We build palletizing cells for paint and adhesive makers and sell them from a catalogue. We need a floor-mounted six-axis robot arm of our own, with a vacuum gripper, to stack filled cans from a conveyor onto pallets around it.

1. Rating: 120 kg at the tool flange, gripper included, and 2.4 m from the base's turning axis to the wrist centre.
2. Load: a row of six cans at 200 mm pitch. Each is 190 mm across, 240 mm high and up to 12 kg, with a flat lid area of 170 mm. Rows may have gaps.
3. Motion: the base turns a full circle. The three main axes reach 100°/s and the wrist axes at least 150°/s. The gripper can tilt a full row 30° from hanging.
4. Cans return to the same place within 1 mm.
5. Mass with gripper: at most 2,300 kg. The base stands within a circle of 1,400 mm, on our floor plates: three M30 anchors at 120° on a 1,070 mm circle.
6. It runs from our present cabinet: 400 V servo outputs, three of 10 A and three of 5 A, 24 V for brakes, and air at 6 bar.
7. If power fails or a gate opens, every axis holds. Staff can free one axis at a time from the arm itself. A main axis that runs into its end of travel at full speed must not break a large piece.
8. It works two shifts in dust and water splashes at 5 to 40 °C. Motors can be changed without dismantling the arm.
9. Tool flange to ISO 9409-1-125-6-M10, as customers also fit their own tools.
10. 400 a year, at a works cost below €32,000 with gripper.

**Design reasoning**

**What the load asks of the arm**

Six cans weigh 72 kg. With 30 kg allowed for the gripper, 102 kg hangs on a flange rated for 120.

The hard case for the lower arm is full lean, 70°. I allow 550 kg at the elbow for upper arm, wrist and payload, and 230 kg halfway up the lower arm: (550 × 0.95 + 230 × 0.475) × 9.81 × sin 70° = 5,800 N·m. A 10 A motor of 18 N·m behind a 180:1 reducer gives 2,800 N·m rated after losses. Balancing therefore decides the layout.

**Reach and layout**

The shoulder stands 188 mm ahead of the turning axis and 900 mm up. The lower arm is 950 mm long. The wrist lies 1,300 mm out from the elbow and 225 mm above it, 1,319 mm in a straight line. Reach is 188 + 950 × sin 70° + 1,319 = 2,400 mm.

| Choice | Taken | Alternative, and why it loses |
|---|---|---|
| Axis 3 drive | At the shoulder, through a crank and parallel rod | At the elbow, 70 kg of motor and reducer adds 70 × 9.81 × 0.95 × sin 70° = 610 N·m to axis 2 |
| Axis 2 balance | Two spring cylinders | Dead weight on a 0.7 m tail: 3,900 / (9.81 × 0.7 × sin 70°) = 600 kg, which breaks the mass limit |
| Axes 4 and 5 | Own spur gears | Two more bought precision reducers, against the cost aim |
| Large links | Sand castings | Weldments need cutting, welding and stress relief each time; 400 a year pays for patterns |
| Axis 1 stop | Pin that tips | A fixed 36 mm pin and a 64 mm lug at radius 455 lose 2 × 6.3° of the circle |

**Balancing the shoulder**

Each balancer runs from a pin 262 mm above the shoulder to the elbow. It lengthens as the arm leans either way, and a piston then squeezes a coil of 20 mm wire. At 70° each spring gives 50 N/mm × (24 + 206) mm = 11.5 kN on a lever of 0.26 m, so the pair returns 6.0 kN·m. The worst remainder lies near 33°: 3,380 − 1,450 = about 1,900 N·m.

A cast steel counterweight on the crank balances much of the upper arm: about 290 kg × 9.81 × 0.7 m = 2,000 N·m. Steel packs more mass than iron into the room behind the frame.

The rod works at 380 mm radius. With 220 kg at the wrist, the elbow moment is 220 × 9.81 × 1.3 = 2,800 N·m. At 65° from square the lever shrinks to 0.16 m and the rod carries 17 kN. The controller stops there, and buffers act at 67°.

**Torque, axis by axis**

| Axis | Need | Rated / peak, N·m |
|---|---|---|
| 1 | About 2,100 kg·m² stretched out; peak torque reaches 100°/s in 0.55 s | 2,660 / 6,650 |
| 2 | 1,900 N·m after springs | 2,800 / 7,000 |
| 3 | 2,800 − 2,000 = 800 N·m after counterweight; about 1,450 with a full row held level | 2,800 / 7,000 |
| 4, 5 | Full row tilted 30°: (72 × 0.74 + 30 × 0.45) × 9.81 × sin 30° = 330 N·m | 600 / 1,500 |
| 6 | Row inertia about 11.5 kg·m²; rated torque gives 24 rad/s² | 280 / 700 |

The reducers of axes 1 to 3 are rated 3,200 N·m. Their momentary rating must cover 7,000, and that of the axis 6 reducer, rated 340, must cover 700.

**Keeping play out of the wrist**

Axis 4 has two spur stages, 50:1. Axis 5 has a bevel pair and two spur stages, 122:1. As hobbed, the last pair of axis 5 has 0.15 mm of play at 112.5 mm radius. At the cups, 622 mm from the wrist centre, that is 0.8 mm, most of the allowance. Each layshaft therefore runs in two eccentric bushes, offset 0.15 mm and each locked by an index pin, which set the last mesh's play. Shims preload the tapered bearings.

**Stops, brakes and a stuck arm**

Every motor has a spring-applied brake. Six buttons behind a membrane in the frame's cheek each release one. A label beside them tells staff to support the arm first.

In a power cut the buttons run on a 24 V, 1.2 Ah battery unit. It ships with the robot and is wired, at the cabinet, into their supply core alone. A diode at its input keeps it from feeding the cabinet, and with it the core that opens all six brakes. Holding one main brake open for half an hour takes 0.8 × 0.5 = 0.4 Ah.

Ten polyurethane buffers stop axes 2 and 3. On axis 1 a lug tips the pin against its socket; in a crash the pin bends and is replaced. The energy is ½ × 2,100 × 1.745² = 3.2 kJ.

**Gripper**

Six 160 mm cups hang from a box beam that is also the vacuum manifold. At 0.7 bar, a cup sealing on 152 mm holds 1,270 N against a can's 118 N. A flow valve in each stem shuts off a cup without a can.

**Materials and processes**

| Pieces | Material | Process, and what it asks |
|---|---|---|
| Base, frame, lower arm, crank, rod, upper arm housing, arm tube, tilt housing | Ductile iron | Sand cast, machined; 1.2° draft, 4 mm stock on seats |
| Motor flanges | Cast iron | Sand cast, machined from both sides |
| Counterweight | Cast steel | Sand cast, machined at its seat |
| Wrist housing and covers, gear cover, cable hood, board guards | Aluminium A356 | Sand cast; keeps the wrist light |
| Gears and layshafts | 16MnCr5 | Turned, hobbed, case-hardened, seats ground; two large gears forged first |
| Elbow, rod and tube shafts, balancer pins | 42CrMo4 | Turned, ground; elbow shafts forged first |
| Crank shaft, trunnion, bushes, piston, tool flange | C45 | Turned |
| Balancer head, tube and eye | S355 | Forged; cut from drawn tube; milled |
| Plates, brackets, shims | Sheet steel | Laser cut, bent where needed |
| Gripper frame | 6061-T6 | Sawn, laser cut or turned; drilled |
| Boot, membrane, balancer caps | NBR | Compression moulded |

Bought: motors, three cycloidal reducer types, the 440 × 630 mm crossed roller bearing, other bearings, bevel pair, seals, cups, ejector, release label and battery unit.

**Cables through turning joints**

The trunk rises through an 88 mm sleeve in axis 1, with 960 mm free for ±180°: 188°/m. Axis 4 twists 1,200 mm by ±300°: 250°/m. Torsion cables rated 360°/m suit both if clamped at mid-travel; the air hose beside them has to be tested. The gripper's cable and hose run outside, over the wrist.

**Assembly and service**

1. Frame, axis 1 reducer and main bearing go onto the base, screwed from below.
2. Crank and lower arm go between the cheeks as one unit, then the shoulder drives.
3. The upper arm is built on the bench and hung on two elbow shafts; rod and counterweight follow.
4. Arm tube, wrist, harness, balancers, covers and gripper finish it.

The shoulder motors come off outward. The axis 1 motor has a short frame, so it lifts 82 mm under the crank and comes out forward, once the cable post in front of it is removed. Motor 4 comes out forward with its pinion and the inner ring of its roller bearing; a screwed plate keeps outer ring and rollers in the gear cover. Balancer eyes have maintenance-free bearings; elbow and rod bearings have grease nipples.

**Check against the brief**

| Need | Verdict |
|---|---|
| 1 Payload, reach | Reach met: 2,400 mm. 120 kg is within the main drives' torque; the arm's strength is to be tested |
| 2 Six cans, gaps | Holding force met; the 160 mm cups fit the 170 mm lids; gap handling to be tested |
| 3 Full circle | Met: 360° |
| 3 Speeds | Met at rated motor speed: axes 2 and 3 need all 3,000 rpm, axis 5 needs 3,044 of 3,200 for 150°/s, and axes 4 and 6 reach 210°/s. The axis 1 reducer is ordered with a first gear pair of 21 and 124 teeth, 171:1 in all, and needs 2,854 rpm from a motor rated at 3,000 rpm; 20 and 125 teeth would need 3,021 rpm |
| 3 Tilt 30° | Met for holding: 330 of 600 N·m |
| 4 Within 1 mm | To be tested; wrist gears leave an estimated 0.35 mm |
| 5 Mass | Not shown: 1,900 kg budget, perhaps 2,070 with the castings as drawn, against 2,300; the castings' mass has to be worked out from the model |
| 5 Base, anchors | Met: feet reach 605 of 700 mm from the axis, with three holes on a 1,070 mm circle |
| 6 Cabinet | Rated motor currents met: 10, 10, 10, 5, 4 and 3 A. Peak torque takes 2.5 times as much, 25 A on axes 1 to 3: the buyer has to say whether the outputs give it. The ejector runs on the 6 bar air. The brakes draw 3.9 A and the measuring board needs an RS-422 port: both to be tested with the cabinet |
| 7 Brakes, release | Provided; holding to be tested. On the cabinet's 24 V alone, nobody pinned by the arm could be freed in a power cut: the battery unit feeds the release buttons, and them alone, so that the brakes stay shut. A freed axis 2 can sink under 1,900 N·m, so the label at the buttons tells staff to support the arm first |
| 7 End stops | To be tested; the pin has to absorb 3.2 kJ, and the buffers' load on axes 2 and 3 is still to be calculated |
| 8 Dust, splashes | To be tested |
| 8 Two shifts, 5 to 40 °C | Open: the life of gears, bearings and springs, and the motors' heat at 40 °C, need calculating |
| 8 Motor change | Met for axes 1 to 4. A one-piece bearing, 35 mm across, on motor 4's pinion couldn't pass its 34 mm hole, and the gear case would have to be opened. Its cylindrical roller bearing comes apart instead: the 19.3 mm inner ring leaves on the pinion, clears the first wheel's teeth by 1.6 mm and passes the hole, as do the pinion's 28.5 mm teeth. Missed for 5 and 6: the wrist comes off for motor 5, the axis 6 drive comes out for motor 6. Question to the buyer: may the wrist and the axis 6 drive come off as whole units? If not, the wrist has to be laid out anew, so that both motors come out on their own |
| 9 Flange | Met: six M10 on a 125 mm circle, 80 mm centring recess, 10 mm pin |
| 10 Cost | Not costed; castings and own gears serve it. The sum against €32,000 is due before release |

Trade-offs I accept:

- A full row held level needs over 650 N·m, above the wrist's continuous rating.
- Axes 4 to 6 have no hard stops and rely on the controller.

Open points, not yet in the model that follows:

- Its release waits for the buyer's answer on motors 5 and 6.
- The last pinions of axes 4 and 5 see an estimated 1,450 to 1,550 MPa on their flanks at peak torque; case-hardened steel endures about 1,500. Their life must be calculated with load factors. If that is too short, the pairs need wider teeth.

design.py (build123d, millimetres) builds the pieces and their assembly, and ends with product, the parts list, where each made piece names the folder of its shop programs. Its other words: bodies: what moves as one, the first standing still; joins: how the copies of a body hold; joints: a tree, each at 0 in the pose drawn; stops: copies that meet at the end of a range; loops: pins that close a linkage; couples: gears, screws, belts and cables; followers: pushed along until they touch; springs: their two ends; order: each copy with the way it comes from, and how far; show: about six seconds of the product at work; stands: false if it is held, hung or bolted down; mounted: what a wall, door or bench holds; pushed: stays until it is moved on; bends: pressed aside as the other moves; yearly: how many are made in a year; spec: the ratings, loads, sizes and flows of such a product; drives: what moves each axis; tools: tool points with their payload; unit: two parts of one bought reducer or screw; harnesses: wires and cables with their ends, holds and runs, cut to length. Part 1 of 5:

FILE: design.py
"""Six-axis palletizing robot with a parallel rod: reach 2.4 m, payload 120 kg, with a vacuum gripper for six cans."""

import math
from bisect import bisect
from collections import namedtuple
from functools import cache
from itertools import accumulate

from build123d import *


# A place is a Location whose z points out of the metal: a screw's head bears there, and a tool comes from there.
WAYS = {"+Z": Rot(0, 0, 0), "-Z": Rot(180, 0, 0), "+Y": Rot(-90, 0, 0), "-Y": Rot(90, 0, 0), "+X": Rot(0, 90, 0), "-X": Rot(0, -90, 0)}
SIDES = (Rot(0, 0, 180), Rot(0, 0, 0))  # what is drawn on +y, on the right (-y) and on the left of the arm


def facing(way, x=0, y=0, z=0):
    return Pos(x, y, z) * WAYS[way]


def bolt_circle(place, pcd, count, start=0):
    return [place * Rot(0, 0, start + 360 * k / count) * Pos(pcd / 2, 0) for k in range(count)]


def grid(place, xs, ys):
    return [place * Pos(x, y) for x in xs for y in ys]


def sunk(places, depth):
    return [place * Pos(0, 0, -depth) for place in places]


def both(places):
    return [side * place for side in SIDES for place in places]


def polar(radius, degrees):
    return radius * math.cos(math.radians(degrees)), radius * math.sin(math.radians(degrees))


# ---- Skeleton and pose
SHOULDER_X, SHOULDER_Z = 188, 900
LOWER_ARM, CRANK_RADIUS = 950, 380
TUBE_RISE, UPPER_ARM, FLANGE_OUT = 225, 1300, 200
LEAN, PITCH = -3, 10  # lower arm forward of upright, upper arm below level
BEND = 90 - PITCH  # the flange faces the floor
STOP_BEARING = -63  # where the stop pin stands on the base, half a turn from the middle of axis 1

# ---- Shop sizes
DRAFT, STOCK, LEAD_IN = 1.2, 4, 1
SLIP, LOOSE = 0.05, 0.2  # play in a pilot, and in the largest milled ones
SNUG, TIGHT, SQUEEZE = 0.012, 0.04, 0.8  # interference: k6, a press fit in metal, moulded rubber
SHIM, GASKET, GASKET_SET = 0.5, 0.5, 0.4  # shims are picked in steps of 0.05 at assembly; a gasket, free and clamped
THREAD_PITCH = {4: 0.7, 6: 1, 8: 1.25, 10: 1.5, 12: 1.75, 16: 2, 20: 2.5}
CLEARANCE = {4: 4.5, 6: 6.6, 8: 9, 10: 11, 12: 13.5, 16: 17.5, 20: 22}
HEAD = {4: (7, 3), 6: (10, 5), 8: (13, 6), 10: (16, 8), 12: (18, 10), 16: (24, 14), 20: (30, 17)}  # ISO 4762: head, key
COUNTERBORE = {4: 8, 6: 11, 8: 15, 10: 18, 12: 20, 16: 26, 20: 33}
DRILL_POINT, REAM_SHORT = {140: 0.18, 118: 0.3}, 0.6  # height of the point in diameters, by its angle; a reamer stops short of it
FINE = 1.5  # pitch of lock nuts, plugs and sockets
KEY_W, KEY_H, KEY_L, KEY_SEAT, KEY_ROOM = 8, 7, 18, 4, 3.3  # DIN 6885 for a shaft of 28
PLUG_M, PLUG_COLLAR, PLUG_LENGTH = 16, 21, 12  # DIN 908
COVER_DOWEL_D, COVER_DOWEL_L, COVER_DOWEL_IN = 6, 16, 9  # ISO 2338
DOWEL_D, DOWEL_L, DRIVE_DOWEL_D, DRIVE_DOWEL_L = 10, 24, 12, 28  # ISO 2338, half in each piece
GREASE_WAY = 4  # behind a nipple DIN 71412 A
GAUGE_D, GAUGE_DEEP = 8, 10  # each axis is zeroed by a gauge that enters a reamed hole in both of its links


class Ring(namedtuple("Ring", "bore outside width")):
    """A bought ring, with the journal and the seat that it is pressed to."""

    @property
    def journal(self):
        return self.bore + (TIGHT / 2 if self.bore > 20 else SNUG)  # k6 to m6, ground

    @property
    def seat(self):
        return self.outside - TIGHT / 2  # M7; seats over 100 are circle-milled and gauged, not bored


# ---- Bought bearings, seals and nuts
SWING_BEARING = Ring(440, 630, 62)
SUPPORT_BEARING = Ring(220, 270, 24)  # 61844
ELBOW_BEARING, ELBOW_SEAL = Ring(60, 110, 23.75), Ring(80, 110, 10)  # 30212
ROD_BEARING, ROD_NUT = Ring(50, 90, 23), Ring(45, 65, 10)  # 22210, KM9
EYE_BEARING, EYE_NUT, EYE_RACE = Ring(35, 55, 25), Ring(30, 45, 7), 20  # GE35, KM6, width of the outer ring
REAR_BEARING, FRONT_BEARING = Ring(130, 180, 32), Ring(140, 190, 32)  # 32926, 32928
REAR_SEAL, FRONT_SEAL = Ring(80, 100, 10), Ring(170, 200, 15)
PIN_NUT = Ring(35, 52, 8)  # KM7
GEAR_BEARING, GEAR_JOURNAL, PINION_BEARING = Ring(20, 52, 16.25), 15, Ring(15, 35, 11)  # 30304, the width of its cone, NU202
TILT_BEARING, HUB_SEAL = Ring(100, 140, 20), Ring(100, 120, 10)  # 61920
GUIDE_BUSH = Ring(32, 40, 30)
GUIDE_BAND, BEARING_SHIM, END_COVER = Ring(173, 178, 9.7), Ring(42, 52, SHIM), Ring(0, 95, 10)  # ISO 10766, DIN 988, VK
MOTOR_O_RING, CASE_O_RING, SWING_O_RING, EJECTOR_O_RING, O_RING_CORD, GROOVE_DEEP = 135, 289, 345, 20, 3, 2.3
GEAR_O_RING, THIN_CORD, THIN_GROOVE, THIN_GROOVE_DEEP = 89.5, 1.5, 2, 1.15  # thin O-rings lie round a pilot; both cords are squeezed 23%

# ---- Bought servo motors; the faces are IEC 60072 flanges FF165, FF130 and FF115, and the servo flange 180
Motor = namedtuple("Motor", "side length pilot pcd screw flange shaft reach sockets")  # sockets: power, signal
MAIN_MOTOR = Motor(150, 305, 130, 165, 10, 15, 32, 58, (("-Z", -20, 94, 215), ("-Z", 20, 90, 215)))
SHORT_MOTOR = Motor(180, 230, 114.3, 200, 12, 15, MAIN_MOTOR.shaft, MAIN_MOTOR.reach, (("-Z", 20, 110, 155), ("-Z", -20, 106, 155)))  # axis 1: it lifts out under the crank
ROLL_MOTOR = Motor(115, 320, 110, 130, 8, 12, 24, 18, (("-Z", -15, 74, 230), ("-Z", 15, 74, 230)))
BEND_MOTOR = Motor(100, 225, 95, 115, 8, 10, 24, 18, (("+Z", -10, 39, 200), ("+Z", 12, 39, 200)))
TURN_MOTOR = Motor(100, 175, 95, 115, 8, 10, 24, 18, ())  # with flying leads
MOTOR_CAP, MOTOR_SPIGOT, BRAKE_LENGTH = 35, 3.5, 30
SHANK_D, SHANK_L = 14, 30  # a pinion's shank, in the bore of a small motor's shaft
SHANK_FIT = SHANK_D + 0.03

# ---- Base
BASE_FOOT_D, BASE_TOP_D, BASE_DECK, BASE_CEILING, BASE_WALL = 940, 860, 280, 256, 16
BASE_SEAT, BASE_UNDER, PILOT = 290, 252, 5  # main bearing's seat, screw seats under it, height of a pilot
LEGS = [Rot(0, 0, -28 + 120 * k) for k in range(3)]
LEG_TOP, FOOT_THICK, ANCHOR_R, ANCHOR_HOLE = 274, 45, 535, 33  # for M30
STOP_SIDE, SOCKET_SIDE = Rot(0, 0, STOP_BEARING), Rot(0, 0, 152)
STOP_R, STOP_PIVOT_Z, STOP_PIN_D, STOP_PIN_UP, STOP_PIN_DOWN = 455, 170, 36, 220, 18  # in a crash the pin bends, and stays in the lug's way
STOP_TIP = 17.5  # degrees each way
SWING_GAUGE_R = 380
STOP_PIVOT = STOP_SIDE * Pos(STOP_R, 0, STOP_PIVOT_Z)
STOP_SCREW = STOP_SIDE * facing("+X", 560, 0, STOP_PIVOT_Z)
BOOT_D, BOOT_HIGH, BOOT_WALL, BOOT_NECK = 150, 66, 4, 34  # the neck is stretched over the pin
BOOT_SEAT = STOP_SIDE * Pos(STOP_R, 0, 268)
PANEL_R, PANEL_Z = 476, 97  # connector plate
PANEL = SOCKET_SIDE * facing("+X", PANEL_R, 0, PANEL_Z) * Rot(0, 0, 90)
PANEL_SIZE, PANEL_THICK = (290, 150), 5
PANEL_SCREWS = grid(Pos(0, 0, PANEL_THICK), (-133, 0, 133), (-63, 63))
POWER_SOCKET, POWER_CUTOUT = Pos(0, -22, PANEL_THICK), (112, 35)  # heavy-duty size 24 B
POWER_SCREWS = grid(Pos(0, 0, 4), (-65, 65), (-16, 16))
SIGNAL_SOCKET, USER_SOCKET, AIR_INLET, EARTH_STUD = grid(Pos(0, 0, PANEL_THICK), (-40, 0, 40, 96), (28,))
EARTH_SEAT = PANEL * EARTH_STUD * facing("-Z", z=-PANEL_THICK)  # left bare of paint, as is the plate's seat

# ---- Axis 1
FRAME_SEAT, SWING_SEAT, FLOOR = BASE_SEAT + SWING_BEARING.width, 400, 500  # heights of the frame's machined faces
SWING_SPLIT, SWING_STEP = 535, 4  # where the bearing's rings part, and how far they stand apart
SWING_FLANGE, SWING_BODY, SWING_CARRIER = Ring(340, 400, 40), 340, 280
SWING_OFFSET, SWING_TEETH, SWING_LOBES = 145, (21, 124), 29  # motor from the axis; pinion and centre gear; cycloidal stage
INNER_RING_SCREWS = bolt_circle(facing("-Z", z=BASE_UNDER), 480, 18)
OUTER_RING_SCREWS = bolt_circle(facing("-Z", z=FRAME_SEAT - 45), 592, 18, 10)
SWING_CARRIER_SCREWS = bolt_circle(facing("-Z", z=BASE_UNDER), 230, 9)
SWING_CASE_SCREWS = bolt_circle(facing("-Z", z=SWING_SEAT - SWING_FLANGE.width), 372, 12)
SLEEVE_BORE, SLEEVE_FLANGE, SLEEVE_LENGTH, SLEEVE_FLAT = 88, Ring(100, 132, 6), 210, 54.5
SLEEVE_SCREWS = bolt_circle(Pos(0, 0, SLEEVE_FLANGE.width), 116, 4, 45)
SWING_MOTOR = Pos(SWING_OFFSET, 0, FLOOR) * Rot(0, 0, 180)
SWING_PLUG = Pos(-50, -100, FLOOR)

# ---- Frame; outlines are wheels (x, z, radius) with a belt laid round them
DISC_D, DISC_CAST, DISC_TOP, NECK_D = 660, 340, 392, 440  # the disc's underside as cast, at the parting
CHEEK_IN, CHEEK_OUT, CHEEK_WALL, SHOULDER_R = 210, 310, 16, 226
CHEEK = [(-95, 505, 35), (255, 530, 60), (300, 585, 45), (445, 695, -100), (SHOULDER_X, SHOULDER_Z, SHOULDER_R), (-42, 1010, -25), (-100, 955, 30)]
CHEEK_POCKET = [(-88, 535, 20), (270, 545, 30), (300, 590, 24), (304, 860, 20), (-88, 890, 20)]
PIN_RISE, PIN_FACE, PIN_BACK, PIN_SEAT_D, PIN_COLLAR_D = 262, 246, 216, 40, 60  # the balancers' lower pins, above the shoulder
PIN_FIT = PIN_SEAT_D + 1.5 * TIGHT
PIN_LUG = [(SHOULDER_X - 55, 1085, 20), (SHOULDER_X + 55, 1085, 20), (SHOULDER_X, SHOULDER_Z + PIN_RISE, 46)]
LIFTING_EYE, LIFTING_HOLE = [(378, 1090, 36), (310, 1040, 20), (385, 960, 20)], 30
LIFTING_BOSS = (-86, 950)
STOP_LUG_R, STOP_LUG_HALF = 462, 32  # so wide that the stop pin gives first
STOP_LUG = [(290, 360, 8), (STOP_LUG_R, 360, 8), (STOP_LUG_R, 380, 8), (290, 396, 8)]
SHOULDER = Pos(SHOULDER_X, 0, SHOULDER_Z)
RECESS_D, RECESS_FLOOR = 372, 260
BUTTON_X, BUTTON_Z, BUTTON_SLOT = -46, 675, (22, 130)
LABEL_PAD = (6, 56, 572, 710)  # rear, front, bottom, top
RELEASE_LABEL = facing("-Y", sum(LABEL_PAD[:2]) / 2, -CHEEK_OUT - 2, sum(LABEL_PAD[2:]) / 2)  # beside the brake buttons
GROMMET_DROP, GROMMET_HOLE, GROMMET_BORE = 245, 40, 32
CABLE_GUARD_HOLES = grid(SHOULDER * facing("-Y", 0, -CHEEK_OUT, -SHOULDER_R), (-43, 43), (0,))

# ---- End stops of axes 2 and 3. Each buffer points the way that it, or what strikes it, moves
BUFFER_D, BUFFER_HIGH, TAIL_BUFFER_HIGH, BUFFER_M, BUFFER_STUD = 50, 50, 25, 10, 14
BUFFER_R, BUFFER_Y, BUFFER_ANGLE = 198, 178, 71
BUFFERS = grid(facing("-Z", z=BUFFER_HIGH), (BUFFER_R, -BUFFER_R), (-BUFFER_Y, BUFFER_Y))  # under the horns of the lower arm
HORN = [(173, 32, -10), (215, 54, 12), (204, 82, 14), (70, 156, 24)]
ANVIL_R, ANVIL_IN = (179, 226), 151  # the frame's blocks that they strike
FOLD_ANGLE, CRANK_ANGLE = 67, -29  # the crank meets the lower arm, and the frame
PAD_HALF, PAD_WIDE, PAD_Y = 34, 100, 67
FOLD_PAD = Rot(0, FOLD_ANGLE, 0) * Pos(-500, 0, 64 + BUFFER_HIGH) * Rot(0, 178, 0)
TAIL_PAD = facing("-X", -69, 0, 600)
CRANK_PAD = SHOULDER * Rot(0, CRANK_ANGLE, 0) * Pos(-435, 0, -88 - BUFFER_HIGH)
CRANK_BLOCK = [(-166, FLOOR - 20, 8), (-100, FLOOR - 20, 8), *((p.position.X, p.position.Z, 8) for p in sunk(grid(CRANK_PAD, (PAD_HALF - 8, 8 - PAD_HALF), (0,)), 8))]
FOLD_BUFFERS, TAIL_BUFFERS, CRANK_BUFFERS = ([pad * Rot(-side * DRAFT, 0, 0) * Pos(0, side * PAD_Y) for side in (-1, 1)] for pad in (FOLD_PAD, TAIL_PAD, CRANK_PAD))
ARM_GAUGE, ELBOW_GAUGE = facing("+Y", -200, 0, 76), facing("+Y", -76)

# ---- Boards in the cheeks
BOARD_SIZE, BOARD_THICK, BOARD_CORNER, BOARD_HOLES = (84, 160), 1.6, 4, ((-34, 34), (-72, 72))
HEADER_X, ENTRY_PITCH, ENTRY_SIZE, ENTRY_BORES = BOARD_SIZE[0] / 2 - 9, 36, 24, (6, 12)  # each plug lies behind a cable entry of its own
BUTTON_PITCH, BUTTON_HIGH, MEMBRANE_WALL = 20, 26, 1.5
HEADER_PEGS = grid(Pos(), (HEADER_X + 4.3,), (5.35, -5.35, -ENTRY_PITCH))  # pegs of the Micro-Fit headers
MOTOR_AMPS, BRAKE_AMPS = (10, 10, 10, 5, 4, 3), (0.8, 0.8, 0.8, 0.5, 0.5, 0.5)
FEEDBACK = {k: f"EXC{bank}P EXC{bank}N SIN{k}P SIN{k}N COS{k}P COS{k}N PTC{k} GND" for k, bank in enumerate("AAABBB", 1)}  # a motor's resolver and thermistor, pair by pair
SPACER, GUARD_POST, FOAM, FOAM_SET = 15, 50, 5, 3.6
POCKET_FLOOR = CHEEK_OUT - CHEEK_WALL
BOARD_WALLS = [facing("+Y", BUTTON_X, -POCKET_FLOOR, BUTTON_Z), facing("-Y", -8, POCKET_FLOOR, BUTTON_Z) * Rot(0, 0, -90)]
BOARD_FEET = [foot for wall in BOARD_WALLS for foot in grid(wall, *BOARD_HOLES)]
BOARD_SCREWS = [foot * Rot(180, 0, 0) for foot in sunk(BOARD_FEET, 10)]
BRAKE_BOARD = facing("-Y", BUTTON_X, SPACER + BOARD_THICK - POCKET_FLOOR, BUTTON_Z)
MEASURING_BOARD = BOARD_WALLS[1] * Pos(0, 0, SPACER)
GUARD_INSIDE, GUARD_WALL, GUARD_THICK, GUARD_LEAN = (-48, 76, -86, 86, 10), 6, 5, 2.5  # the guards are closed boxes; inside: sides and corner radius
GUARD_HIGH = SPACER + BOARD_THICK + GUARD_POST - FOAM_SET
GUARD_SCREWS = grid(Pos(0, 0, GUARD_HIGH + GUARD_THICK), *BOARD_HOLES)
ENTRIES = grid(Pos(0, 0, ENTRY_SIZE / 2), (78.5,), (-ENTRY_PITCH, 0, ENTRY_PITCH))
BATTERY_D, BATTERY_L, BATTERY_BOSS = 26, 150, 7
BATTERY_SEAT = facing("-Z", 22, 0, GUARD_HIGH - BATTERY_BOSS)
BATTERY_HOLE = BATTERY_SEAT * facing("-Z", z=-BATTERY_BOSS - GUARD_THICK)

# ---- Shoulder drives, about the shoulder axis, y outward
LEG_IN, LEG_OUT = 152, 205
CARRIER_D, CARRIER_IN, CARRIER_OUT, CARRIER_PILOT = 220, LEG_OUT - PILOT, 298, 130
CASE_D, CASE_FLANGE_D, CASE_FACE, CASE_SPIGOT = 284, 345, 295, 9
FLANGE_RIM, FLANGE_HIGH, FLANGE_BOSS_D, FLANGE_SEAT = 20, 40, 205, 14
CASE_SCREWS = bolt_circle(Pos(0, 0, FLANGE_SEAT), 316, 16, 11.25)
CARRIER_SEAT, CARRIER_PCD = 280, 176
CARRIER_SCREWS = bolt_circle(facing("+Y", y=CARRIER_SEAT), CARRIER_PCD, 12, 15)
FLANGE_PLUGS = bolt_circle(Pos(0, 0, FLANGE_RIM + 1.5), 248, 2, -60)  # filler and drain
MOTOR_FLANGE = facing("+Y", y=CASE_FACE)
SHOULDER_MOTOR = MOTOR_FLANGE * Pos(0, 0, FLANGE_HIGH)

# ---- Lower arm; rows are (height, rear, front, half width, fullness)
HUB_R, LUG_R, LUG_IN, LUG_OUT, ELBOW_SHOULDER = 165, 92, 60, 112, 76
ARM_ROWS = [(20, -140, 156, 202, 6), (120, -116, 174, 200, 6), (200, -92, 170, 190, 6), (330, -74, 153, 164, 5), (450, -70, 141, 146, 5), (680, -70, 120, 120, 5), (850, -80, 104, 108, 5), (945, -82, 86, 104, 5)]
ARM_ROOM = [(170, -50, 140, 142, 5), (260, -60, 144, 150, 5), (330, -60, 139, 148, 5), (450, -56, 127, 132, 5), (680, -56, 106, 106, 5), (780, -60, 95, 84, 4), (870, -58, 78, 52, 4)]
CROTCH, CRANK_GAP, CRANK_GAP_TOP = 190, 102, 470
WINDOW_D, WINDOW_COVER_D, WINDOW_THICK = 64, 102, 6  # hand holes for the cable clips
WINDOW_SCREWS = bolt_circle(Pos(0, 0, WINDOW_THICK), 82, 4, 45)
ARM_WINDOWS = [facing("+Y", 35, 162, 400) * Rot(0, 0, 180), facing("+Y", 30, 124, 700) * Rot(0, 0, 180)]
SUPPORT_AT, SUPPORT_FLOAT = 170, 2  # the support bearing's inner face; its outer ring slides, as each reducer locates its own link

# ---- Crank, counterweight and rod
FORK_IN, FORK_OUT, FORK_BOSS_D = 40, 90, 92
CRANK_SIDE = [(0, 0, 82), (-665, 48, 12), (-665, 20, 12), (-490, -62, 28), (-330, -70, 22), (-160, -136, -80)]
CRANK_HUB_D, CRANK_BORE, CRANK_SPIGOT = 230, 84, 12
CRANK_HUB = SIDES[0] * facing("+Y")
CRANK_GRIP = 97
CRANK_SCREWS, CRANK_DOWEL = bolt_circle(Pos(0, 0, FORK_OUT + CRANK_GRIP), CARRIER_PCD, 2), Pos(0, CARRIER_PCD / 2, FORK_OUT)  # they make crank and shaft one, before the reducer is on
CRANK_LIFTING_HOLE = facing("-Y", -445, -FORK_OUT - STOCK, 30)
WEIGHT_SLOPE, WEIGHT_HALF = 28, 450
WEIGHT_SEAT = Pos(-560, 0, -44) * Rot(0, WEIGHT_SLOPE, 0)
WEIGHT_SIDE = [(-576, -54, 16), (-850, 100, 16), (-856, 10, 16), (-750, -70, 25), (-610, -192, 22), (-576, -198, 16)]
WEIGHT_PLAN = [(-500, -WEIGHT_HALF), (-500, WEIGHT_HALF), (-772, WEIGHT_HALF), (-845, 250), (-864, 90), (-867, 0), (-864, -90), (-845, -250), (-772, -WEIGHT_HALF)]
WEIGHT_GRIP = 110
WEIGHT_SCREWS = grid(WEIGHT_SEAT * facing("-Z", z=-WEIGHT_GRIP), (-24, -66), (-66, 66))
WEIGHT_DOWELS = grid(WEIGHT_SEAT, (-45,), (-30, 30))
ROD_EYE_R, ROD_EYE_HALF, ROD_DEEP, ROD_HALF = 59, 29, 68, 24
ROD_SHAFT_D = 60
ROD_NIPPLES = [facing("-X", -ROD_EYE_R, 0, z) for z in (0, LOWER_ARM)]  # over the bearings' grease grooves
ELBOW_NIPPLES = grid(facing("+X", LUG_R - 1, 0, LOWER_ARM), (0,), (-73.5, 73.5))  # between cap and bearing

# ---- Balancers, along z from the upper pivot
BALANCER_Y, BALANCER_D, BALANCER_BORE, END_SEAT = 275, 192, 178, 180
BALANCER_SEAM, BALANCER_END, HEAD_BORE = -85, -640, 62
BALANCER_HEAD = [(0, BALANCER_SEAM), (BALANCER_D, BALANCER_SEAM), (162, -28, 30), (60, 46, 20), (0, 46)]
CIRCLIP, CIRCLIP_Z = Ring(162, 185, 4), -625  # DIN 472 for a bore of 180
PLATE_THICK, SPRING_SPIGOT_D = 20, 128
SPRING_WIRE, SPRING_D, SPRING_COILS, SPRING_FREE, SPRING_FITTED = 20, 172, 9, 505, 481  # 50 N/mm, 12 kN at full stroke
SPRING_Z = CIRCLIP_Z + CIRCLIP.width + PLATE_THICK
EYE_R, EYE_HIGH, EYE_THICK, EYE_NECK, EYE_STUD = 39, 66, 30, 46, 24
STUD_M, PISTON_ROD_D = 20, GUIDE_BUSH.bore - 2 * SLIP

# ---- Upper arm housing, about the elbow; rows are (x, bottom, top, half width, fullness)
EAR_IN, EAR_OUT, EAR_R = 120, 160, 98
STUB_FLANGE = Ring(80, 130, 12)
STUB_SCREWS = bolt_circle(Pos(0, 0, EAR_OUT + STUB_FLANGE.width), 106, 6)
BARREL_D, NOSE_X = 234, 122
SKIRT_ROWS = [(-325, -8, 205, 96, 5), (-280, -8, 228, 118, 5), (-210, -4, 244, 140, 6), (-100, 2, 250, 144, 6), (0, 4, 250, 144, 6), (62, 30, 246, 138, 5)]
EAR = [(0, 0, EAR_R), (52, 64, 40), (-68, 72, 30)]
EAR_RIBS, CASE_PAD = (118, 149), (-322, -256, 146, 268)  # heights; rear, front, bottom, top
TAIL = [(-CRANK_RADIUS, 0, 58), (-296, -50, -38), (-262, 20, 30), (-312, 46, 26)]
DRAIN_PLUG = facing("-Y", -312, -98, 104)

# ---- Axis 4, about the tube's axis
Gear = namedtuple("Gear", "module teeth shift")
BACKLASH = 0.075  # off each gear as hobbed, with room for it to grow in hardening; the eccentric bushes take up the last stages' play
ROLL_PINION, ROLL_WHEEL, FINAL_PINION, ROLL_GEAR = Gear(1.5, 17, 0), Gear(1.5, 119, 0), Gear(2.5, 14, 0.3), Gear(2.5, 100, -0.3)
BEND_PINION, BEND_WHEEL, TILT_PINION, TILT_GEAR = Gear(1.5, 20, 0), Gear(1.5, 115, 0), Gear(2.5, 17, 0.3), Gear(2.5, 90, -0.3)
BEVEL_PINION, BEVEL_WHEEL, BEVEL_FACE = Gear(2, 15, 0.3), Gear(2, 60, -0.3), 16
BEVEL_PLAY = 0.16
WHEEL_SEAT_D = 28
WHEEL_FIT = WHEEL_SEAT_D + TIGHT  # the wheels go on hot
# Each layshaft runs in two eccentric bushes, set to the same hole: one hole on changes the last stage's play by 0.03, all of them by 0.11 each way
BUSH_D, BUSH_LIP, BUSH_FLANGE_D, BUSH_FLANGE, BUSH_DEEP, ECCENTRIC = 60, 44, 78, 3, GEAR_BEARING.width + 2, 0.15
INDEX_D, INDEX_L, INDEX_PIN = 4, 10, Pos(34.5, 0)
INDEX_HOLES = [Rot(0, 0, 15 * k) * INDEX_PIN for k in range(-6, 7)]


def centres(a, b):
    return a.module * (a.teeth + b.teeth) / 2


def tip(gear):
    return gear.module * (gear.teeth + 2 + 2 * gear.shift)


ROLL_MOTOR_R, ROLL_MOTOR_ANGLE = 210, 18
IDLER_R, FIRST_STAGE = centres(FINAL_PINION, ROLL_GEAR), centres(ROLL_PINION, ROLL_WHEEL)
IDLER_ANGLE = ROLL_MOTOR_ANGLE - math.degrees(math.acos((ROLL_MOTOR_R**2 + IDLER_R**2 - FIRST_STAGE**2) / (2 * ROLL_MOTOR_R * IDLER_R)))
ROLL_MOTOR_AT, IDLER_AT = polar(ROLL_MOTOR_R, 90 - ROLL_MOTOR_ANGLE), polar(IDLER_R, 90 - IDLER_ANGLE)  # (up, left)
GEAR_CASE, GEAR_WALL = [(0, 0, 148), (*ROLL_MOTOR_AT, 76), (*IDLER_AT, 112)], 17
ROLL_BUSH = Pos(*IDLER_AT) * Rot(0, 0, 180 - IDLER_ANGLE) * Pos(-ECCENTRIC, 0)
CASE_FRONT, ROLL_MOTOR_FACE, CASE_FLOOR, CASE_JOINT, GEAR_COVER_HIGH = 236, 238, 262, 335, 24  # behind the elbow
REARWARD = facing("-X", z=TUBE_RISE)
ROLL_MOTOR_SEAT = REARWARD * Pos(*ROLL_MOTOR_AT, ROLL_MOTOR_FACE) * Rot(0, 180, 0) * Rot(0, 0, -90)
REAR_SHOULDER, FRONT_SHOULDER = 234, 70
ROLL_GEAR_AT, ROLL_GEAR_WIDE, ROLL_GEAR_BORE = REAR_SHOULDER + REAR_BEARING.width, 33, 64
GEAR_O_RING_AT = ROLL_GEAR_AT - 4.5
ROLL_GEAR_SCREWS = bolt_circle(Pos(0, 0, ROLL_GEAR_AT + 19), 112, 10)
IDLER_FRONT, IDLER_TEETH, IDLER_WHEEL, IDLER_REAR = CASE_FLOOR - 1, (264, 301), (305, 321), CASE_JOINT + GASKET_SET - SHIM
PINION_JOURNAL = CASE_JOINT + GASKET_SET  # the motor's pinion has its far end in a roller bearing in the cover
PINION_RACE, PINION_PLATE = 19.3, Ring(30, 56, 2)  # the inner ring leaves with the motor; the plate keeps the outer one in the cover
PINION_SEAT, PINION_PLATE_SCREWS = facing("-Z", *ROLL_MOTOR_AT), bolt_circle(Pos(0, 0, PINION_PLATE.width), 46, 3)
COVER_SEAT = 8  # metal under the heads of a cast cover's screws
FILLER_PLUG = Pos(95, 165, GEAR_COVER_HIGH)
HOOD_SECTIONS = [(-STOCK, -150, 94, -104, 134), (114, -142, -18, -94, 124)]  # back, bottom, top, right, left
HOOD_WALL, HOOD_CORNER, HOOD_EDGE = 5, 34, 28
HOOD_SCREWS = grid(Pos(0, 0, COVER_SEAT), (-60, 40), (-114, 144))

# ---- Tube, along x from the elbow
TUBE_JOINT, TUBE_END = 365, 980  # shaft and arm tube part at the collar, to fit the lathe
SHAFT_BORE, SHAFT_PILOT, JOINT_PILOT, JOINT_FLANGE, JOINT_SEAT_D = 90, 92, 150, 28, 144
TUBE_D, TUBE_BORE, COLLAR_D, COLLAR_LONG, BELL_D, BELL_AT, WRIST_PILOT = 176, 152, 194, 30, 214, 858, 158
JOINT_SCREWS = bolt_circle(Pos(0, 0, TUBE_JOINT + JOINT_FLANGE), 122, 10)
WRIST_PCD, WRIST_GRIP, WRIST_ANGLES = 193, 25, (-45, 0, 45, 135, 180, 225)  # a straight driver passes the hatches and the hose
WRIST_SCREWS = [Rot(0, 0, angle) * facing("-Z", WRIST_PCD / 2, 0, TUBE_END - WRIST_GRIP) for angle in WRIST_ANGLES]
SCREW_POCKET, SCREW_POCKET_FLOOR = (130, 28), 86.5  # the pockets run out on the tube
JOINT_DOWEL, WRIST_DOWEL = Rot(0, 0, 18) * JOINT_SCREWS[0] * Pos(0, 0, PILOT + 1 - JOINT_FLANGE), Pos(0, WRIST_PCD / 2, TUBE_END)
BELL_HOLES = grid(facing("-Y", 0, -104, 929), (-18, 18), (0,))  # for the user's equipment
FORWARD = facing("+X")
TUBE_WINDOWS = [facing("+Y", 0, 91, z) * Rot(0, 0, 180) for z in (480, 750)]  # for the clip and for the plugs of motors 5 and 6
HOSE_OUTLET = Rot(0, 0, 30) * facing("-Y", 0, 5 - TUBE_D / 2, 630)
TOOL_SOCKET, TOOL_AIR = grid(HOSE_OUTLET, (-13, 13), (0,))  # the gripper's cable and hose are plugged in here

# ---- Wrist, about its centre
WRIST_R, WRIST_BACK, BEVEL_X = 135, TUBE_END - UPPER_ARM, -centres(TILT_PINION, TILT_GEAR) - centres(BEND_PINION, BEND_WHEEL)
LAYSHAFT_X = -centres(TILT_PINION, TILT_GEAR)
BEND_BUSH = Pos(LAYSHAFT_X, 0) * Rot(0, 0, 90) * Pos(-ECCENTRIC, 0)
WRIST_SIDE, WRIST_WALL = [(0, 0, WRIST_R), (BEVEL_X, 32, 82), (BEVEL_X, -32, 82)], 16
FORK_GAP, FORK_FACE, GEAR_FACE = 92, 124, 181
TILT_ROOM = [(-130, -52), (-192, -160), (170, -160), (170, 160), (-192, 160), (-130, 52)]
BEVEL_FLOOR, CAP_FACE, CAP_D, CAP_THICK = -21, -42, 82, 5
BEVEL_CAP = facing("-Y", BEVEL_X, CAP_FACE)
CAP_SCREWS = bolt_circle(Pos(0, 0, CAP_THICK), 68, 4, 45)
TILT_HALF, TILT_PILOT, TILT_NOSE, TILT_DEEP, TILT_BACK = 88, 81, 140, 84, 122
TRUNNION_COLLAR, TRUNNION_END, TRUNNION_BORE = 110, 130, 50
TILT_SPIGOT_D, TILT_SPIGOT_END = TILT_BEARING.bore - TIGHT / 2, TILT_HALF + 2  # g6 in H7
TILT_HOLES = bolt_circle(Pos(0, 0, TILT_PILOT), 76, 12)
TILT_DOWELS, TRUNNION_SCREWS = TILT_HOLES[::6], TILT_HOLES[1:6] + TILT_HOLES[7:]  # the gear drives the housing by two dowels
TILT_GAUGE_R = 95
TILT_TEETH, BEND_TEETH, OUTER_JOURNAL = (127, 159), (162, 176), GEAR_FACE + GASKET_SET - SHIM  # along y
TILT_GEAR_SCREWS = sunk(TRUNNION_SCREWS, TILT_PILOT + 9 + END_COVER.width - TILT_TEETH[1])  # under a cover that keeps the oil from their holes
BEVEL_BACK, BEVEL_HUB = 44, 14  # the bevel wheel's mounting distance, and its hub's front
WRIST_COVER_HIGH = 24
WRIST_PLUGS = grid(Pos(0, 0, WRIST_COVER_HIGH - 2), (-70,), (-75, 75))
DOME, DOME_EDGE = [(-STOCK, 0, 0), (12, 1, 0), (48, 36, 70)], 44  # cable cover: height, inset, how far the tail draws in
DOME_ROOM = [(-5, 17, 0), (19, 18, 22), (42, 39, 70)]
BEND_MOTOR_AT = facing("-X", WRIST_BACK - PILOT)
CABLE_WAY, CABLE_WAY_D = BEND_MOTOR_AT * Pos(0, -64), 22
TURN_MOTOR_AT = facing("-Z", z=80)
TURN_BODY_D, TURN_FLANGE, TURN_CARRIER_D, TURN_OUT = 134, Ring(128, 162, 16), 100, 176
TURN_CASE_SCREWS = bolt_circle(Pos(0, 0, TILT_NOSE + TURN_FLANGE.width), 149, 12, 15)
TOOL_D, TOOL_RECESS, TOOL_RECESS_DEEP, TOOL_PCD = 160, 80, 8, 125  # ISO 9409-1-125-6-M10
TOOL_SCREWS = bolt_circle(Pos(0, 0, TURN_OUT + 7), 60, 8)
TOOL_HOLES, TOOL_DOWEL = bolt_circle(Pos(0, 0, 0), TOOL_PCD, 6, 30), Pos(TOOL_PCD / 2, 0)

# ---- Gripper, z down from the tool flange
HUB_FLANGE, HUB_NECK_D, HUB_HIGH = 16, 96, 65
YOKE, BEAM, BEAM_WALL, BEAM_Z, SIDE_THICK = (400, 100, 25), (1150, 100, 60), 8, 300, 6
YOKE_SCREWS = bolt_circle(Pos(0, 0, HUB_HIGH + YOKE[2]), 68, 6)
YOKE_PILOT = 40
SIDE_PLATE = [(-200, HUB_HIGH), (200, HUB_HIGH), (450, 210), (450, 325), (-450, 325), (-450, 210)]
SIDE_WINDOW = [(95, 115), (195, 115), (245, 145), (245, 245), (95, 245)]
YOKE_HOLES, BEAM_HOLES = [(x, HUB_HIGH + YOKE[2] / 2) for x in (-170, -70, 70, 170)], [(x, BEAM_Z) for x in (-420, -200, 200, 420)]
HEADS, HEAD_PITCH = 6, 200
HEAD_PLACES = [Pos((k - (HEADS - 1) / 2) * HEAD_PITCH, 0, BEAM_Z + BEAM[2] / 2) for k in range(HEADS)]
STEM_D, STEM_LONG, STEM_BORE, STEM_SEAL = 50, 44, 8, Ring(20.5, 40, 3)
CUP_D, CUP_PLATE, CUP_LIP = 160, 16, 32
VALVE_M, VALVE_THREAD, VALVE_BORE = 12, 10, 6  # a flow valve in each stem shuts off a cup that has no can under it
EJECTOR, EJECTOR_SIZE = facing("-Z", -300, 0, BEAM_Z - BEAM[2] / 2), (110, 60, 40)
EJECTOR_SCREWS = grid(Pos(0, 0, EJECTOR_SIZE[2]), (-45, 45), (0,))

# ---- Where the links stand
ARM = SHOULDER * Rot(0, LEAN, 0)
CRANK = SHOULDER * Rot(0, PITCH, 0)
ROD = CRANK * Pos(-CRANK_RADIUS, 0, 0) * Rot(0, LEAN - PITCH, 0)
ELBOW = ARM * Pos(0, 0, LOWER_ARM) * Rot(0, PITCH - LEAN, 0)
TUBE = ELBOW * Pos(0, 0, TUBE_RISE) * FORWARD
GEARS = ELBOW * REARWARD
WRIST = ELBOW * Pos(UPPER_ARM, 0, TUBE_RISE)
TILT = WRIST * Rot(0, 90 + BEND, 0)
TOOL = TILT * Pos(0, 0, FLANGE_OUT)
ROD_ENDS = [link * facing("+Y", -CRANK_RADIUS) for link in (CRANK, ELBOW)]
STUBS = [ELBOW * side * facing("+Y") for side in SIDES]
PINS = [SHOULDER * side * facing("+Y", z=PIN_RISE) for side in SIDES]
PIN_TO_ELBOW = ELBOW.position - PINS[0].position
BALANCER_LONG = PIN_TO_ELBOW.length
BALANCERS = [Pos(ELBOW.position) * Rot(0, math.degrees(math.atan2(PIN_TO_ELBOW.X, PIN_TO_ELBOW.Z)), 0) * side * Pos(0, BALANCER_Y) for side in SIDES]
MAIN_MOTORS = [SHOULDER * side * SHOULDER_MOTOR for side in SIDES[::-1]]  # axes 2 and 3

# ---- Cable clips: each place is the seat of the clip's screw; the bundle runs along its y
TRUNK_D, ARM_BUNDLE_D, TUBE_BUNDLE_D, HOSE_D, WRIST_BUNDLE_D = 31, 23, 20, 22, 11
POST, LONG_POST = 60, 100
WINDOW_POST = facing("-Z", 16)
BASE_POST = SOCKET_SIDE * facing("-Z", 185, -22, BASE_UNDER) * Rot(0, 0, 90)
FLOOR_POSTS = [Pos(76, 166, FLOOR) * Rot(0, 0, 110), Pos(290, 0, FLOOR) * Rot(0, 0, 180)]
BRACKET, BRACKET_WIDE, BRACKET_FOOT, BRACKET_HIGH, BRACKET_THICK, BRACKET_BEND = Pos(262, 104, FLOOR), 40, 45, 210, 6, 10
BRACKET_SCREWS = grid(Pos(0, 0, BRACKET_THICK), (-10, 10), (-32,))
BRACKET_CLIP = facing("+Y", 0, 0, BRACKET_HIGH - 15)
TAIL_CLIP = facing("+Y", -300, 104, 28) * Rot(0, 0, 90)
TUBE_CLIP = facing("-Y", 14, 3 - TUBE_D / 2, 510)
WRIST_CLIP = facing("-Y", -145, -FORK_FACE, 40) * Rot(0, 0, 90)
GRIPPER_CLIP = (-280, 136)

# ---- Arm on the tube's collar that carries the gripper's hose over the wrist; x forward, y up
HOSE_ARM = facing("-Y", 0, 3 - COLLAR_D / 2, TUBE_JOINT + COLLAR_LONG / 2) * Rot(0, 0, 90)
HOSE_ARM_THICK, HOSE_ARM_HALF, BOOM_RISE, BOOM_ANGLE, BOOM_LONG = 12, 13, 108, 14, 470
BOOM = Pos(0, BOOM_RISE, HOSE_ARM_THICK) * Rot(0, 0, BOOM_ANGLE)
BOOM_CLIPS = [BOOM * Pos(x, 0) * Rot(0, 0, -90 - dip) for x, dip in ((105, 0), (BOOM_LONG, 35))]
HOSE_ARM_SCREWS = grid(Pos(0, 0, HOSE_ARM_THICK), (0,), (-18, 18))


# ---- Shapes that the pieces are built from


def contour(points):
    """A face inside corners (x, y); a third number rounds that corner, or chamfers it if negative."""
    corners = []
    for before, here, after in zip([points[-1], *points], points, [*points[1:], points[0]]):
        at, size = Vector(*here[:2]), here[2] if len(here) > 2 else 0
        back, on = (Vector(*before[:2]) - at).normalized(), (Vector(*after[:2]) - at).normalized()
        cut = size / math.tan(math.radians(back.get_angle(on)) / 2) if size > 0 else -size
        corners.append((at + back * cut, at + on * cut, -back, size))
    edges = []
    for (start, end, heading, size), following in zip(corners, [*corners[1:], corners[0]]):
        if size:
            edges.append(Edge.make_tangent_arc(start, heading, end) if size > 0 else Edge.make_line(start, end))
        edges.append(Edge.make_line(end, following[0]))
    face = Face(Wire(edges))
    return face if face.normal_at().Z > 0 else -face


def belt(wheels, grow=0):
    """The face inside a belt laid anticlockwise round wheels (x, y, radius); a negative radius is a hollow corner."""
    wheels = [(Vector(x, y), r + grow) for x, y, r in wheels]
    spans = []
    for (a, ra), (b, rb) in zip(wheels, [*wheels[1:], wheels[0]]):
        out = Vector(*polar(1, math.degrees(math.atan2((b - a).Y, (b - a).X) - math.acos((ra - rb) / (b - a).length))))
        spans.append((a + out * ra, b + out * rb))
    return Face(Wire([edge for (p, q), (s, _) in zip(spans, [*spans[1:], spans[0]]) for edge in (Edge.make_line(p, q), Edge.make_tangent_arc(q, q - p, s))]))


def oblong(x0, x1, y0, y1, r):
    """The wheels of a rectangle with round corners."""
    return [(x0 + r, y0 + r, r), (x1 - r, y0 + r, r), (x1 - r, y1 - r, r), (x0 + r, y1 - r, r)]


def along_rim(wheels, inset, count, height):
    """Places at even steps round an outline."""
    rim = belt(wheels, -inset).outer_wire()
    return [Pos(round(p.X, 1), round(p.Y, 1), height) for p in (rim.position_at(k / count) for k in range(count))]


def stack(layers, place=Pos(), edge=0, ruled=True):
    """A loft through (height, face) layers, with its last edge rounded."""
    solid = Solid.make_loft([Pos(0, 0, z) * face.outer_wire() for z, face in layers], ruled)
    if edge:
        solid = solid.fillet(edge, solid.edges().group_by(Axis.Z)[-1])
    return place * solid


def slab(wheels, right, left=None, edge=0):
    """An outline in x and z, drawn out with draft to both sides of the parting at y = 0."""
    slope = math.tan(math.radians(DRAFT))
    solid = stack([(z, belt(wheels, -abs(z) * slope)) for z in (-(left or right), 0, right)])
    if edge:
        rims = solid.edges().group_by(Axis.Z)
        solid = solid.fillet(edge, rims[0] + rims[-1])
    return facing("-Y") * solid


def prism(face, z0, z1, place=Pos(), edge=0):
    solid = Solid.extrude(Pos(0, 0, z0) * face, (0, 0, z1 - z0))
    if edge:
        rims = solid.edges().group_by(Axis.Z)
        solid = solid.fillet(edge, rims[0] + rims[-1])
    return place * solid


def half_section(profile):
    """The face that a profile of (diameter, z) corners encloses beside the z axis."""
    return Plane.XZ * contour([(d / 2, *rest) for d, *rest in profile])


def spun(profile, place=Pos()):
    return place * Solid.revolve(half_section(profile), 360, Axis.Z)


def drum(d, z0, z1, place=Pos(), inside=0):
    return spun([(inside, z0), (d, z0), (d, z1), (inside, z1)], place)


def boss(d, z0, z1, place=Pos(), edge=3):
    """A cast boss, d across at its top."""
    return spun([(0, z0), (d + (z1 - z0) / 8, z0), (d, z1, edge), (0, z1)], place)


def buffer_pad(place, deep):
    return place * slab(oblong(-PAD_HALF, PAD_HALF, -deep, 0, 8), PAD_WIDE, edge=4)


def section(x, y0, y1, half, n):
    """A full, rounded outline across x, with draft from its widest line. n: 2 an ellipse, 6 nearly square."""
    y, wide, lean, edges = (y0 + y1) / 2, (y1 - y0) / 2, half * math.tan(math.radians(2 * DRAFT)), []
    for high in (half, -half):
        turns = [k * math.pi / 400 for k in range(401)]
        rise = [math.sin(t) ** (2 / n) if 0 < k < 400 else 0 for k, t in enumerate(turns)]
        fine = [(x, y + (wide - lean * r) * math.copysign(abs(math.cos(t)) ** (2 / n), math.cos(t)), high * r) for t, r in zip(turns, rise)]
        run = [0, *accumulate(math.dist(a, b) for a, b in zip(fine, fine[1:]))]
        spots = [(bisect(run, s := run[-1] * k / 16) - 1, s) for k in range(1, 16)]
        points = [Vector(fine[i]) + (Vector(fine[i + 1]) - Vector(fine[i])) * ((s - run[i]) / (run[i + 1] - run[i])) for i, s in spots]
        ways = [Vector(0, -lean, way * high).normalized() * (run[-1] / 16) for way in (1, -1)]
        edges.append(Edge.make_spline([fine[0], *points, fine[-1]], ways, parameters=list(range(17)), scale=False))
    return Wire(edges)


def body(rows, plane, count=14):
    """A smooth solid along the plane's x, through sections at even steps on curves that never overshoot the rows."""
    rates = [[(v - u) / (b[0] - a[0]) for u, v in zip(a, b)] for a, b in zip(rows, rows[1:])]
    slopes = [rates[0], *([2 * p * q / (p + q) if p * q > 0 else 0 for p, q in zip(a, b)] for a, b in zip(rates, rates[1:])), rates[-1]]
    sections = []
    for i in range(count):
        x = rows[0][0] + (rows[-1][0] - rows[0][0]) * i / (count - 1)
        k = min(bisect([row[0] for row in rows], x), len(rows) - 1) - 1
        h = rows[k + 1][0] - rows[k][0]
        t = (x - rows[k][0]) / h
        row = [(1 + 2 * t) * (1 - t) ** 2 * a + t * (1 - t) ** 2 * h * p + t * t * (3 - 2 * t) * b + t * t * (t - 1) * h * q for a, b, p, q in zip(rows[k], rows[k + 1], slopes[k], slopes[k + 1])]
        sections.append(plane * section(*row))
    return Solid.make_loft(sections)


def flank(gear, teeth, backlash):
    """Radius and half the tooth's angle, from the start of the involute to the tip."""
    angle, pitch_r = math.radians(20), gear.module * teeth / 2
    base, top = pitch_r * math.cos(angle), pitch_r + gear.module * (1 + gear.shift)
    thick = gear.module * (math.pi / 2 + 2 * gear.shift * math.tan(angle)) - backlash
    start = max(base, top - 2.25 * gear.module)
    radii = [start + (top - start) * f for f in (0, 0.45, 1)]
    return [(r, math.degrees(thick / 2 / pitch_r + math.tan(angle) - angle - math.tan(math.acos(base / r)) + math.acos(base / r))) for r in radii]


def gear_outline(gear):
    """Involute teeth of 20 degrees, with a tooth on +x."""
    points, root, edges = flank(gear, gear.teeth, BACKLASH), tip(gear) / 2 - 2.25 * gear.module, []
    for k in range(gear.teeth):
        at, step = 360 * k / gear.teeth, 360 / gear.teeth
        up, down = [polar(r, at - a) for r, a in points], [polar(r, at + a) for r, a in points[::-1]]
        foot, heel = polar(root, at - points[0][1]), polar(root, at + points[0][1])
        edges += [Edge.make_three_point_arc(*up), Edge.make_line(up[-1], down[0]), Edge.make_three_point_arc(*down), Edge.make_line(heel, polar(root, at + step - points[0][1]))]
        if points[0][0] > root + 1e-6:
            edges += [Edge.make_line(foot, up[0]), Edge.make_line(down[-1], heel)]
    return Face(Wire(edges))


def meshing(driver, driver_at, driver_turn, gear, at):
    """How far a gear is turned for its teeth to stand in the driver's gaps."""
    line = math.degrees(math.atan2(at[1] - driver_at[1], at[0] - driver_at[0]))
    return line + 180 + 180 / gear.teeth + (line - driver_turn) * driver.teeth / gear.teeth


# ---- Machined features. Each cuts the piece that is being built, and is noted with its sizes for the machinist.

Feature = namedtuple("Feature", "kind places sizes")
FEATURES = []


def machine(kind, places, tool, **sizes):
    places = places if isinstance(places, list) else [places]
    FEATURES.append(Feature(kind, places, sizes))
    add([place * tool for place in places], mode=Mode.SUBTRACT)


def face_off(places, size, over=2 * STOCK, inside=0):
    """An open face, round or (length, width); inside is the opening in a round one."""
    tool = prism(Face.make_rect(*size), 0, over) if isinstance(size, tuple) else drum(size, 0, over)
    machine("face", places, tool, size=size, over=over, inside=inside)


def bore(places, d, depth, cored=0, over=0, fit=True):
    """A bore with a flat floor, opened from a cored hole or from the solid; a fit has a lead-in."""
    mouth = [(d, -LEAD_IN), (d + 2 * LEAD_IN, 0)] if fit and not over else [(d, over)]
    machine("bore", places, spun([(0, -depth), (d, -depth), *mouth, (0, over)]), d=d, depth=depth, cored=cored, over=over, fit=fit)


def spigot(places, d, high, outside):
    """A shoulder round a pilot."""
    machine("spigot", places, spun([(d, 0), (outside, 0), (outside, high), (d - 2 * LEAD_IN, high), (d, high - LEAD_IN)]), d=d, high=high, outside=outside)


def pocket(places, size, over, corner=10.5, open_sides=False):
    """A rectangle with round corners, cleared from over down to the place."""
    machine("pocket", places, prism(belt(oblong(-size[0] / 2, size[0] / 2, -size[1] / 2, size[1] / 2, corner)), 0, over), size=size, over=over, corner=corner, open_sides=open_sides)


def spot(places, d, over=2 * STOCK):
    """A counterbore or spot face down to the place."""
    machine("spot", places, drum(d, 0, over), d=d, over=over)


def drill(places, d, depth, over=0):
    machine("drill", places, spun([(0, -depth - DRILL_POINT[140] * d * (d <= 25)), (d, -depth), (d, over), (0, over)]), d=d, depth=depth, over=over)


def ream(places, d, depth):
    machine("ream", places, spun([(0, -depth - REAM_SHORT - DRILL_POINT[118] * (d - 0.2)), (d - 0.2, -depth - REAM_SHORT), (d - 0.2, -depth), (d, -depth), (d, 0), (0, 0)]), d=d, depth=depth)


def tap(places, m, depth, pitch=None, angle=140):
    """A thread at its major diameter, over a core hole three pitches deeper."""
    pitch = pitch or THREAD_PITCH[m]
    core, deep = round(m - pitch + 0.01, 1), depth + 3 * pitch
    machine("tap", places, spun([(0, -deep - DRILL_POINT[angle] * core), (core, -deep), (core, -depth), (m, -depth), (m, 0), (0, 0)]), m=m, pitch=pitch, depth=depth, core=core, deep=deep)


def back_face(places, d, way_in, wall):
    """A seat behind a wall, cut through the bore at the place."""
    machine("back_face", places, drum(d, -wall - 1.5 * STOCK, -wall), d=d, way_in=way_in, wall=wall)


def dowel_holes(places, d=DOWEL_D, length=DOWEL_L, mating=False):
    """The dowel is pressed home in one piece, and has room over its end in the mating one."""
    ream([place * facing("-Z" if mating else "+Z") for place in places], d, length / 2 + mating)


def grease_way(places, depth):
    tap(places, GREASE_NIPPLE_D, GREASE_NIPPLE_DEEP + 2)
    drill(places, GREASE_WAY, depth)


def bush_seat(place):
    bore(place, BUSH_D, BUSH_DEEP + 0.5)
    ream(place * INDEX_PIN, INDEX_D, INDEX_L - BUSH_FLANGE)


def plug_hole(places, depth, over=2 * STOCK):
    spot(places, PLUG_COLLAR + 5, over)
    tap(places, PLUG_M, depth, FINE)


def keyed(motor):
    return motor in (MAIN_MOTOR, SHORT_MOTOR)


def motor_screws(motor, place):
    return bolt_circle(place * Pos(0, 0, motor.flange), motor.pcd, 4, 45)


def o_ring_seat(place, pilot):
    """A step in a bore's mouth for a thin O-ring."""
    bore(place, pilot + 2 * THIN_GROOVE, THIN_GROOVE_DEEP, cored=pilot, fit=False)


def motor_seat(motor, place, passage, wall, thread=18):
    """Pilot, way for the pinion and four threads; the large motors have their O-ring in the flange."""
    bore(place, passage, wall, fit=False)
    bore(place, motor.pilot, PILOT, cored=passage)
    if not keyed(motor):
        o_ring_seat(place, motor.pilot)
    tap(sunk(motor_screws(motor, place), motor.flange), motor.screw, thread)


def turn(profile):
    """A turned blank, from (diameter, z) corners; a negative third number is a chamfer."""
    FEATURES.append(Feature("turn", [Pos()], {"profile": profile}))
    revolve(half_section(profile), Axis.Z)


def threaded_end(m, shoulder, end, pitch=FINE):
    """Corners from a shoulder over the relief to the tip of a thread."""
    way, root = math.copysign(1, end - shoulder), m - 1.6 * pitch
    return [(root, shoulder), (root, shoulder + 2 * pitch * way), (m, shoulder + 2 * pitch * way), (m, end, -pitch)]


def cut_teeth(gear, z0, z1):
    machine("teeth", Pos(), drum(tip(gear) + 2, z0, z1) - prism(gear_outline(gear), z0, z1), gear=gear, z0=z0, z1=z1)


def key_place(z):
    return facing("+X", WHEEL_SEAT_D / 2 - KEY_SEAT, 0, z)


def key_outline(wide=KEY_W):
    return belt([(side * (KEY_L - wide) / 2, 0, wide / 2) for side in (-1, 1)])


def keyseat(z):
    wide = KEY_W - TIGHT  # P9
    machine("keyseat", key_place(z), prism(key_outline(wide), 0, KEY_H), size=(KEY_L, wide), over=KEY_SEAT)


def keyway(z0, z1):
    reach = WHEEL_SEAT_D / 2 + KEY_ROOM
    machine("keyway", Pos(), prism(Pos(reach / 2, 0) * Face.make_rect(reach, KEY_W), z0, z1), reach=reach, z0=z0, z1=z1)

def rod_fork(place, entry):
    """Faces and bores for a rod shaft; the cutter enters the fork along entry."""
    bore([place * side * facing("+Y", y=FORK_OUT) for side in SIDES], 80, 0, over=8, fit=False)
    pocket(place * entry * Pos(0, 0, -FORK_BOSS_D / 2 - 1), (FORK_BOSS_D + 22, 2 * FORK_IN), FORK_BOSS_D + 2, open_sides=True)
    bore(place * facing("-Y", y=-FORK_OUT), ROD_SHAFT_D, FORK_OUT - FORK_IN + STOCK + 1)
    bore(place * facing("+Y", y=FORK_OUT), ROD_BEARING.bore + SLIP, FORK_OUT - FORK_IN + STOCK + 1)


def fork_bosses(place):
    return [drum(FORK_BOSS_D, FORK_IN - STOCK, FORK_OUT, place * side * facing("+Y")) for side in SIDES]


GEAR_COVER_SCREWS = along_rim(GEAR_CASE, GEAR_WALL / 2, 12, COVER_SEAT)
WRIST_COVER_SCREWS = [Pos(x, side * z, COVER_SEAT) for x, z in (polar(126, 20), polar(126, 60), polar(126, 100), (-120, 115), (BEVEL_X, 105), (BEVEL_X - 72, 44)) for side in (-1, 1)]
GEAR_DOWELS, WRIST_DOWELS = along_rim(GEAR_CASE, GEAR_WALL / 2, 24, 0)[1::12], grid(Pos(), (126, BEVEL_X - 73), (0,))  # the covers carry bearings
DOME_SCREWS = [WRIST_COVER_SCREWS[k] for k in (2, 3, 6, 7, 10, 11)]


# ---- Castings. Each has its outside as cast and the room that its cores leave; the piece is the one less the other, machined.


@cache
def base_outside():
    with BuildPart() as casting:
        revolve(half_section([(0, -STOCK), (BASE_FOOT_D, -STOCK), (BASE_FOOT_D - 2, 30, 6), (BASE_FOOT_D - 30, 36, 6), (BASE_TOP_D, BASE_DECK, 22), (SWING_SPLIT - 6, BASE_DECK, 4), (SWING_SPLIT - 10, BASE_SEAT + PILOT + STOCK), (0, BASE_SEAT + PILOT + STOCK)]), Axis.Z)
        add([stack([(-STOCK, belt(oblong(360, 600, -108, 108, 36))), (LEG_TOP, belt(oblong(360, 545, -85, 85, 30)))], leg, 16) for leg in LEGS])
        add(stack([(-STOCK, belt(oblong(340, 572, -112, 112, 22))), (LEG_TOP, belt(oblong(340, 560, -105, 105, 20)))], STOP_SIDE, 10))
        add(stack([(-STOCK, belt(oblong(340, 486, -166, 166, 14))), (2 * PANEL_Z, belt(oblong(340, PANEL_R + STOCK, -160, 160, 14)))], SOCKET_SIDE, 10))
    return casting.part


@cache
def base_room():
    under = BASE_UNDER - STOCK
    with BuildPart() as room:
        revolve(half_section([(0, -10), (BASE_FOOT_D - 90, -10), (BASE_FOOT_D - 90, 20, 4), (BASE_FOOT_D - 30 - 2 * BASE_WALL, 34, 8), (BASE_TOP_D + 4 - 2 * BASE_WALL, BASE_CEILING, 14), (SWING_SPLIT + 30, BASE_CEILING, 10), (SWING_SPLIT - 5, under, 10), (110, under, 14), (110, BASE_SEAT + 20), (0, BASE_SEAT + 20)]), Axis.Z)
        add([prism(belt(oblong(340, 522, -68, 68, 16)), 183, BASE_CEILING - 4, leg, 8) for leg in LEGS])
        add(prism(belt(oblong(340, 544, -90, 90, 16)), -10, BASE_CEILING - 4, STOP_SIDE, 5))
        add(prism(belt(oblong(-120, 120, -50, 50, 14)), -90, 20, PANEL))
        add([spun([(0, -38), (84, -38, 8), (90, -4, 6), (132, 6, 6), (140, 100), (0, 100)], STOP_PIVOT), drum(46, -165, 0, STOP_SCREW)], mode=Mode.SUBTRACT)
        add([prism(belt(oblong(478, 640, -60, 60, 24)), FOOT_THICK, 165, leg, 8) for leg in LEGS])  # niches for the anchor nuts
        add(spun([(0, 15), (92, 15, 10), (102, 120), (0, 120)], STOP_PIVOT))  # the tipped pin bears on this socket's rim
    return room.part


def make_base():
    with BuildPart() as base:
        add(base_outside())
        add(base_room(), mode=Mode.SUBTRACT)
        face_off(facing("-Z"), 1240, inside=BASE_FOOT_D - 100)
        drill([leg * facing("-Z", ANCHOR_R) for leg in LEGS], ANCHOR_HOLE, FOOT_THICK + 2)
        for screws, m in ((INNER_RING_SCREWS, 12), (SWING_CARRIER_SCREWS, 16)):
            spot(screws, COUNTERBORE[16])
            drill(screws, CLEARANCE[m], BASE_SEAT - BASE_UNDER + 1)
        spot(BASE_POST, COUNTERBORE[16])
        tap(BASE_POST, 6, 12)
        face_off(Pos(0, 0, BASE_SEAT + PILOT), SWING_SPLIT, inside=100)
        spigot(Pos(0, 0, BASE_SEAT), SWING_BEARING.bore - LOOSE, PILOT, SWING_SPLIT)
        bore(Pos(0, 0, BASE_SEAT + PILOT), SWING_CARRIER, 2 * PILOT, cored=106)
        bore(BOOT_SEAT, BOOT_D, 0, cored=96, over=14, fit=False)
        ream(STOP_SIDE * Pos(-SWING_GAUGE_R, 0, BASE_DECK), GAUGE_D, GAUGE_DEEP)
        spot(STOP_PIVOT * Pos(0, 0, -STOP_PIN_DOWN - 6), STOP_PIN_D + 14, 44)
        spot(STOP_SCREW, HEAD[16][0] + 1)
        drill(STOP_SCREW, CLEARANCE[16], 90)
        tap(STOP_SCREW * Pos(0, 0, -126), 16, 28)
        pocket([SOCKET_SIDE * facing(side, PANEL_R + 11, 0, PANEL_Z) for side in ("-Z", "+Z")], (22, 360), PANEL_Z + 1)
        tap([PANEL * p for p in sunk(PANEL_SCREWS, PANEL_THICK)], 6, 13)
    return base.part
